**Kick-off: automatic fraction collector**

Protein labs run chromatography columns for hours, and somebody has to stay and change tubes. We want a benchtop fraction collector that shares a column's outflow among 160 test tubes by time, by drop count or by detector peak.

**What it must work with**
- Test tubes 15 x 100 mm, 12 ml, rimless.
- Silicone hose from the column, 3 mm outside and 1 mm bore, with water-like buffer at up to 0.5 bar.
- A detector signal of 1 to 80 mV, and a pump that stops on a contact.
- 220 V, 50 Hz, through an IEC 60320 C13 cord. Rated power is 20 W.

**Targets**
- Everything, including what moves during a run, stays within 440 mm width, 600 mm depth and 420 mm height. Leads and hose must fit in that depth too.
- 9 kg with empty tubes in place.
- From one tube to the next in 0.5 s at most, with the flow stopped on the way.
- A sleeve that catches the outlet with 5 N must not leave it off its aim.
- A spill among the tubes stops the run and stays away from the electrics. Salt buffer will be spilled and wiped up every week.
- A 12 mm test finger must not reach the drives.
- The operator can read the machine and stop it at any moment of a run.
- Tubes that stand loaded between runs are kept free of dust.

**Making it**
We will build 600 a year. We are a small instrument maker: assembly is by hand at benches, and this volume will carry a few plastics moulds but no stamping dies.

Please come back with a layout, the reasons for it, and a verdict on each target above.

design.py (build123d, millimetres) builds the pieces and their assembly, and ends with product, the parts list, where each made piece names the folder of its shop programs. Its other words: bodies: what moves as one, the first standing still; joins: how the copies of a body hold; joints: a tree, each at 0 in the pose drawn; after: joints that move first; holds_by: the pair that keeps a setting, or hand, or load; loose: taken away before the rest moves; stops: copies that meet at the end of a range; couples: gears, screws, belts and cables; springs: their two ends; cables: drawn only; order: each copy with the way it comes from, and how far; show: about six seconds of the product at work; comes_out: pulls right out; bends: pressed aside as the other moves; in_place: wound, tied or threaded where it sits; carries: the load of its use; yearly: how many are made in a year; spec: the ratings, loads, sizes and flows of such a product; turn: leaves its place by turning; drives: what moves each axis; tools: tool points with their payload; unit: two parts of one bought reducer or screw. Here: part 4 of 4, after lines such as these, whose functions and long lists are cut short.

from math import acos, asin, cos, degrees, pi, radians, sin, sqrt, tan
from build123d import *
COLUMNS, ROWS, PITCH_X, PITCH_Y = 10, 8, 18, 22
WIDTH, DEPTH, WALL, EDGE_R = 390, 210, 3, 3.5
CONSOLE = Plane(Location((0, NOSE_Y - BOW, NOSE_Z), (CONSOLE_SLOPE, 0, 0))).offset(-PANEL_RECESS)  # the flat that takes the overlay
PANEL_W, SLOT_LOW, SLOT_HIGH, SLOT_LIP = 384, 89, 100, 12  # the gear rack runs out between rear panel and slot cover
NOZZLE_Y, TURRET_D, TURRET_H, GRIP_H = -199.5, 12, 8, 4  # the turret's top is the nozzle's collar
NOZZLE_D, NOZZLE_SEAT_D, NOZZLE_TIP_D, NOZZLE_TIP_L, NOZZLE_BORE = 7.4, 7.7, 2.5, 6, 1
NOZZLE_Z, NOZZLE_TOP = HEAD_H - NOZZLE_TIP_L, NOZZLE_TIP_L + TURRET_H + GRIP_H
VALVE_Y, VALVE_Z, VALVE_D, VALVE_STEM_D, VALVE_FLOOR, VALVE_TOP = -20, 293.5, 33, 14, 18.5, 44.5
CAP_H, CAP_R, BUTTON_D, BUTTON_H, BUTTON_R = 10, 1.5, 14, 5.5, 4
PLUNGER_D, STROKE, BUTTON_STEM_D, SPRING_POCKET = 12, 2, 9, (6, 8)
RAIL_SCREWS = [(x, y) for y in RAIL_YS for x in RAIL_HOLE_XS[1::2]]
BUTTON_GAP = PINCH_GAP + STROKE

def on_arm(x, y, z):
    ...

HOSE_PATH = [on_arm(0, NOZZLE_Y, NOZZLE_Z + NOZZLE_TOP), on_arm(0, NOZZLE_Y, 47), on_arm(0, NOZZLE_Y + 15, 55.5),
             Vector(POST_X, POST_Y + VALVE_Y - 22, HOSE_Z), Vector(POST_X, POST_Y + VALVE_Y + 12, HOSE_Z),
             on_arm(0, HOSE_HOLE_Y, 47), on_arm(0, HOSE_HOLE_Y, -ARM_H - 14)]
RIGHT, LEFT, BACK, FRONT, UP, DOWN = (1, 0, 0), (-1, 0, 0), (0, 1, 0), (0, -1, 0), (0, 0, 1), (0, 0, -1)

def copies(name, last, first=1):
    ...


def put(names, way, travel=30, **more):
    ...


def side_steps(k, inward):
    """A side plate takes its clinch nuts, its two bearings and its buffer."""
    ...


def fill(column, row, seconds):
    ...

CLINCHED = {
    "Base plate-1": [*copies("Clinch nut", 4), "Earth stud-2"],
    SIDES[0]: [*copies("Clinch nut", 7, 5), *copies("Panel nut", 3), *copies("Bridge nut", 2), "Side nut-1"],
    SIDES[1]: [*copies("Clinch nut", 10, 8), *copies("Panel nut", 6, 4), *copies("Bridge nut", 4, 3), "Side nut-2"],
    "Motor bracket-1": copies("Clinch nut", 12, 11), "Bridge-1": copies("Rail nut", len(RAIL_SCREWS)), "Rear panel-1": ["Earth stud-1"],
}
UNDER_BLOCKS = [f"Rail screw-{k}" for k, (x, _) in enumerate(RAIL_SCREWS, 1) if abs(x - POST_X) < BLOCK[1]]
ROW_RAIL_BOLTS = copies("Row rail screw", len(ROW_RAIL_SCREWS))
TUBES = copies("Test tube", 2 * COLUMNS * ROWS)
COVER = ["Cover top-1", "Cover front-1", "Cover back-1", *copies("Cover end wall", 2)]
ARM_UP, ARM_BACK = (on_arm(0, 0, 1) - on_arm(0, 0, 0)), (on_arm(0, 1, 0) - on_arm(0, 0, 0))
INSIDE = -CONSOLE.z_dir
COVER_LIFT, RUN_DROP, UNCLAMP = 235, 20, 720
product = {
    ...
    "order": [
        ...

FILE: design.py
        {"group": "bridge", "steps": [
            put("Bridge-1", UP), put(CLINCHED["Bridge-1"], DOWN), put("Bridge seal-1", BACK), *[put([f"Guide rail-{k}", f"Guide block-{k}"], UP) for k in (1, 2)],
            put([name for name in copies("Rail screw", len(RAIL_SCREWS)) if name not in UNDER_BLOCKS], UP), put(UNDER_BLOCKS, UP, aside={name: [-12, 0, 0] for name in copies("Guide block", 2)}),
            put("Home switch-1", UP), put(copies("Switch washer", 2), UP), put(copies("Switch screw", 2), UP), put("@carriage", UP), put(copies("Block screw", 8), UP),
            put(["Row rail-1", "Row block-1"], UP), put(ROW_RAIL_BOLTS[2:], UP), put(ROW_RAIL_BOLTS[:2], UP, aside={"Row block-1": [0, 50, 0]}),
            put("Gear rack-1", UP), put(copies("Gear rack screw", 2), UP), put("Row flag-1", UP), put(copies("Row flag screw", 2), UP)]},
        {"put": ["@bridge"], "path": [[-6, 0, 0], [0, 0, 5], [-16, 0, 0], [0, 0, 130]]}, put(copies("Bridge shim", 4, 3), RIGHT), put(copies("Bridge screw", 4, 3), UP),
        {"group": "pinion", "steps": [put("Pinion-1", UP), put("Pinion pulley-1", LEFT), put("Set screw-3", UP), put("Shim-2", LEFT)]},
        {"put": ["@pinion"], "path": [[-6, 0, 0], [0, 0, 40]]},
        {"put": ["Belt-1", "Row belt-1"], "in_place": "threaded"},  # each closed belt is hung over its pulleys
        {"group": "left side", "steps": [*side_steps(0, RIGHT), put("Home switch-2", RIGHT), put(copies("Switch washer", 4, 3), RIGHT), put(copies("Switch screw", 4, 3), RIGHT)]},
        put("@left side", LEFT), put(copies("Base screw", 3), DOWN), put(copies("Bridge shim", 2), LEFT), put(copies("Bridge screw", 2), UP), put(copies("Panel screw", 2), BACK),
        {"group": "lower guard", "steps": [put("Slot guard-1", UP), put("Slot brush-1", LEFT, PANEL_W + 10)]}, put("@lower guard", BACK, 50), put(copies("Guard screw", 4), BACK),
        {"group": "upper guard", "steps": [put("Slot cover-1", UP), put("Slot guard-2", BACK), put(copies("Guard screw", 6, 5), BACK), put("Slot brush-2", LEFT, PANEL_W + 10)]},
        put("@upper guard", UP), put(copies("Slot cover screw", 2), BACK),
        {"group": "leak board", "steps": [put("Leak board-1", UP), put(copies("Contact pin", 4), UP)]},
        {"group": "housing", "steps": [put("Housing-1", UP), put(["Display module-1", "Display glass-1"], INSIDE, 80), put("Keypad-1", INSIDE, 80), put("Key board-1", INSIDE, 80),
                                       put(copies("Console screw", 8), INSIDE, 80), put("Overlay carrier-1", CONSOLE.z_dir), put("Overlay-1", CONSOLE.z_dir),
                                       put("@leak board", DOWN, 130), put("Lead clip-1", DOWN, 130), put("Lead clip-2", INSIDE, 80)]},
        put("@housing", UP, 140), put("Side screw-1", LEFT), put("Side screw-2", RIGHT),
        {"group": "tray", "steps": [put("Tray-1", UP), put(copies("Electrode", 2), DOWN)]}, put("@tray", UP), put(copies("Tube rack", 2), UP), put(TUBES, UP, 40),
        {"group": "cover", "steps": [put("Cover top-1", UP), put(COVER[1:3], DOWN), put(COVER[3:], DOWN, 110), put("Cover knob-1", UP)]}, put("@cover", UP, 110),
        put("Sleeve-1", UP, 160), put("Sleeve screw-1", DOWN), put("Sleeve ring-1", UP),
        {"group": "pinch", "steps": [put("Valve cap-1", UP), put("Pinch button-1", UP), put("Plunger-1", DOWN)]},
        {"group": "valve", "steps": [put("Valve shell-1", UP), put("Grommet-1", DOWN), put("Valve coil-1", UP), put("Valve pole-1", UP), put("Valve spring-1", UP), put("@pinch", UP, 40)]},
        {"group": "nozzle", "steps": [put("Nozzle-1", UP), put("Nozzle ring-1", ARM_UP)]},
        {"group": "arm", "steps": [put("Arm shell-1", UP), put("Drop board-1", -ARM_UP), put(copies("Drop board screw", 2), -ARM_UP),
                                   put("Arm spine-1", -ARM_UP), put("Post-1", DOWN), put("Post spacer-1", UP), put("Post screw-1", UP), put("@valve", UP), put("Valve screw-1", DOWN),
                                   {"put": ["Valve lead tie-1", "Drop lead tie-1"], "in_place": "tied"}, {"put": ["Arm lid-1"], "path": [list(-ARM_UP * 2), [0, 0, -110]]}, put(copies("Lid screw", 3), -ARM_UP),
                                   put("Drop tube-1", -ARM_UP, 40), put("@nozzle", ARM_UP), {"put": ["Hose-1"], "in_place": "threaded"}]},
        put("@arm", UP, 70), put("Thumb screw-1", BACK), put(["Drop plug-1", "Valve plug-1"], BACK),
    ],
    "show": [
        {"move": {"clamp": UNCLAMP}, "seconds": 0.2},
        {"move": {"height.turn": 90}, "seconds": 0.4},
        {"move": {"cover": COVER_LIFT}, "seconds": 0.4},
        {"move": {"height.turn": 0}, "seconds": 0.4},
        {"move": {"height.slide": -RUN_DROP}, "seconds": 0.2},
        {"move": {"clamp": 0, "valve": STROKE}, "seconds": 0.2},
        *fill(0, 0, 0.8), *fill(1, 0, 0.2), *fill(2, 0, 0.2), *fill(2 * COLUMNS - 1, 0, 1.1), *fill(2 * COLUMNS - 1, 1, 0.3), *fill(COLUMNS, ROWS - 1, 1),
    ],
    "spec": {
        "grams": 9000, "size": [WIDTH, None, VALVE_Z + VALVE_TOP + CAP_H + BUTTON_GAP + BUTTON_H], "volts": 220, "watts": 20, "mates": [["Motor bracket-1", "NEMA 17"]],
        "flows": [{"of": "water", "bar": 0.5, "in": list(HOSE_PATH[-1] + ARM_UP), "out": list(on_arm(0, NOZZLE_Y, NOZZLE_Z + 1)), "open": {"valve": 0}, "shut": {"valve": STROKE}, "bore": NOZZLE_BORE}],
    },
}
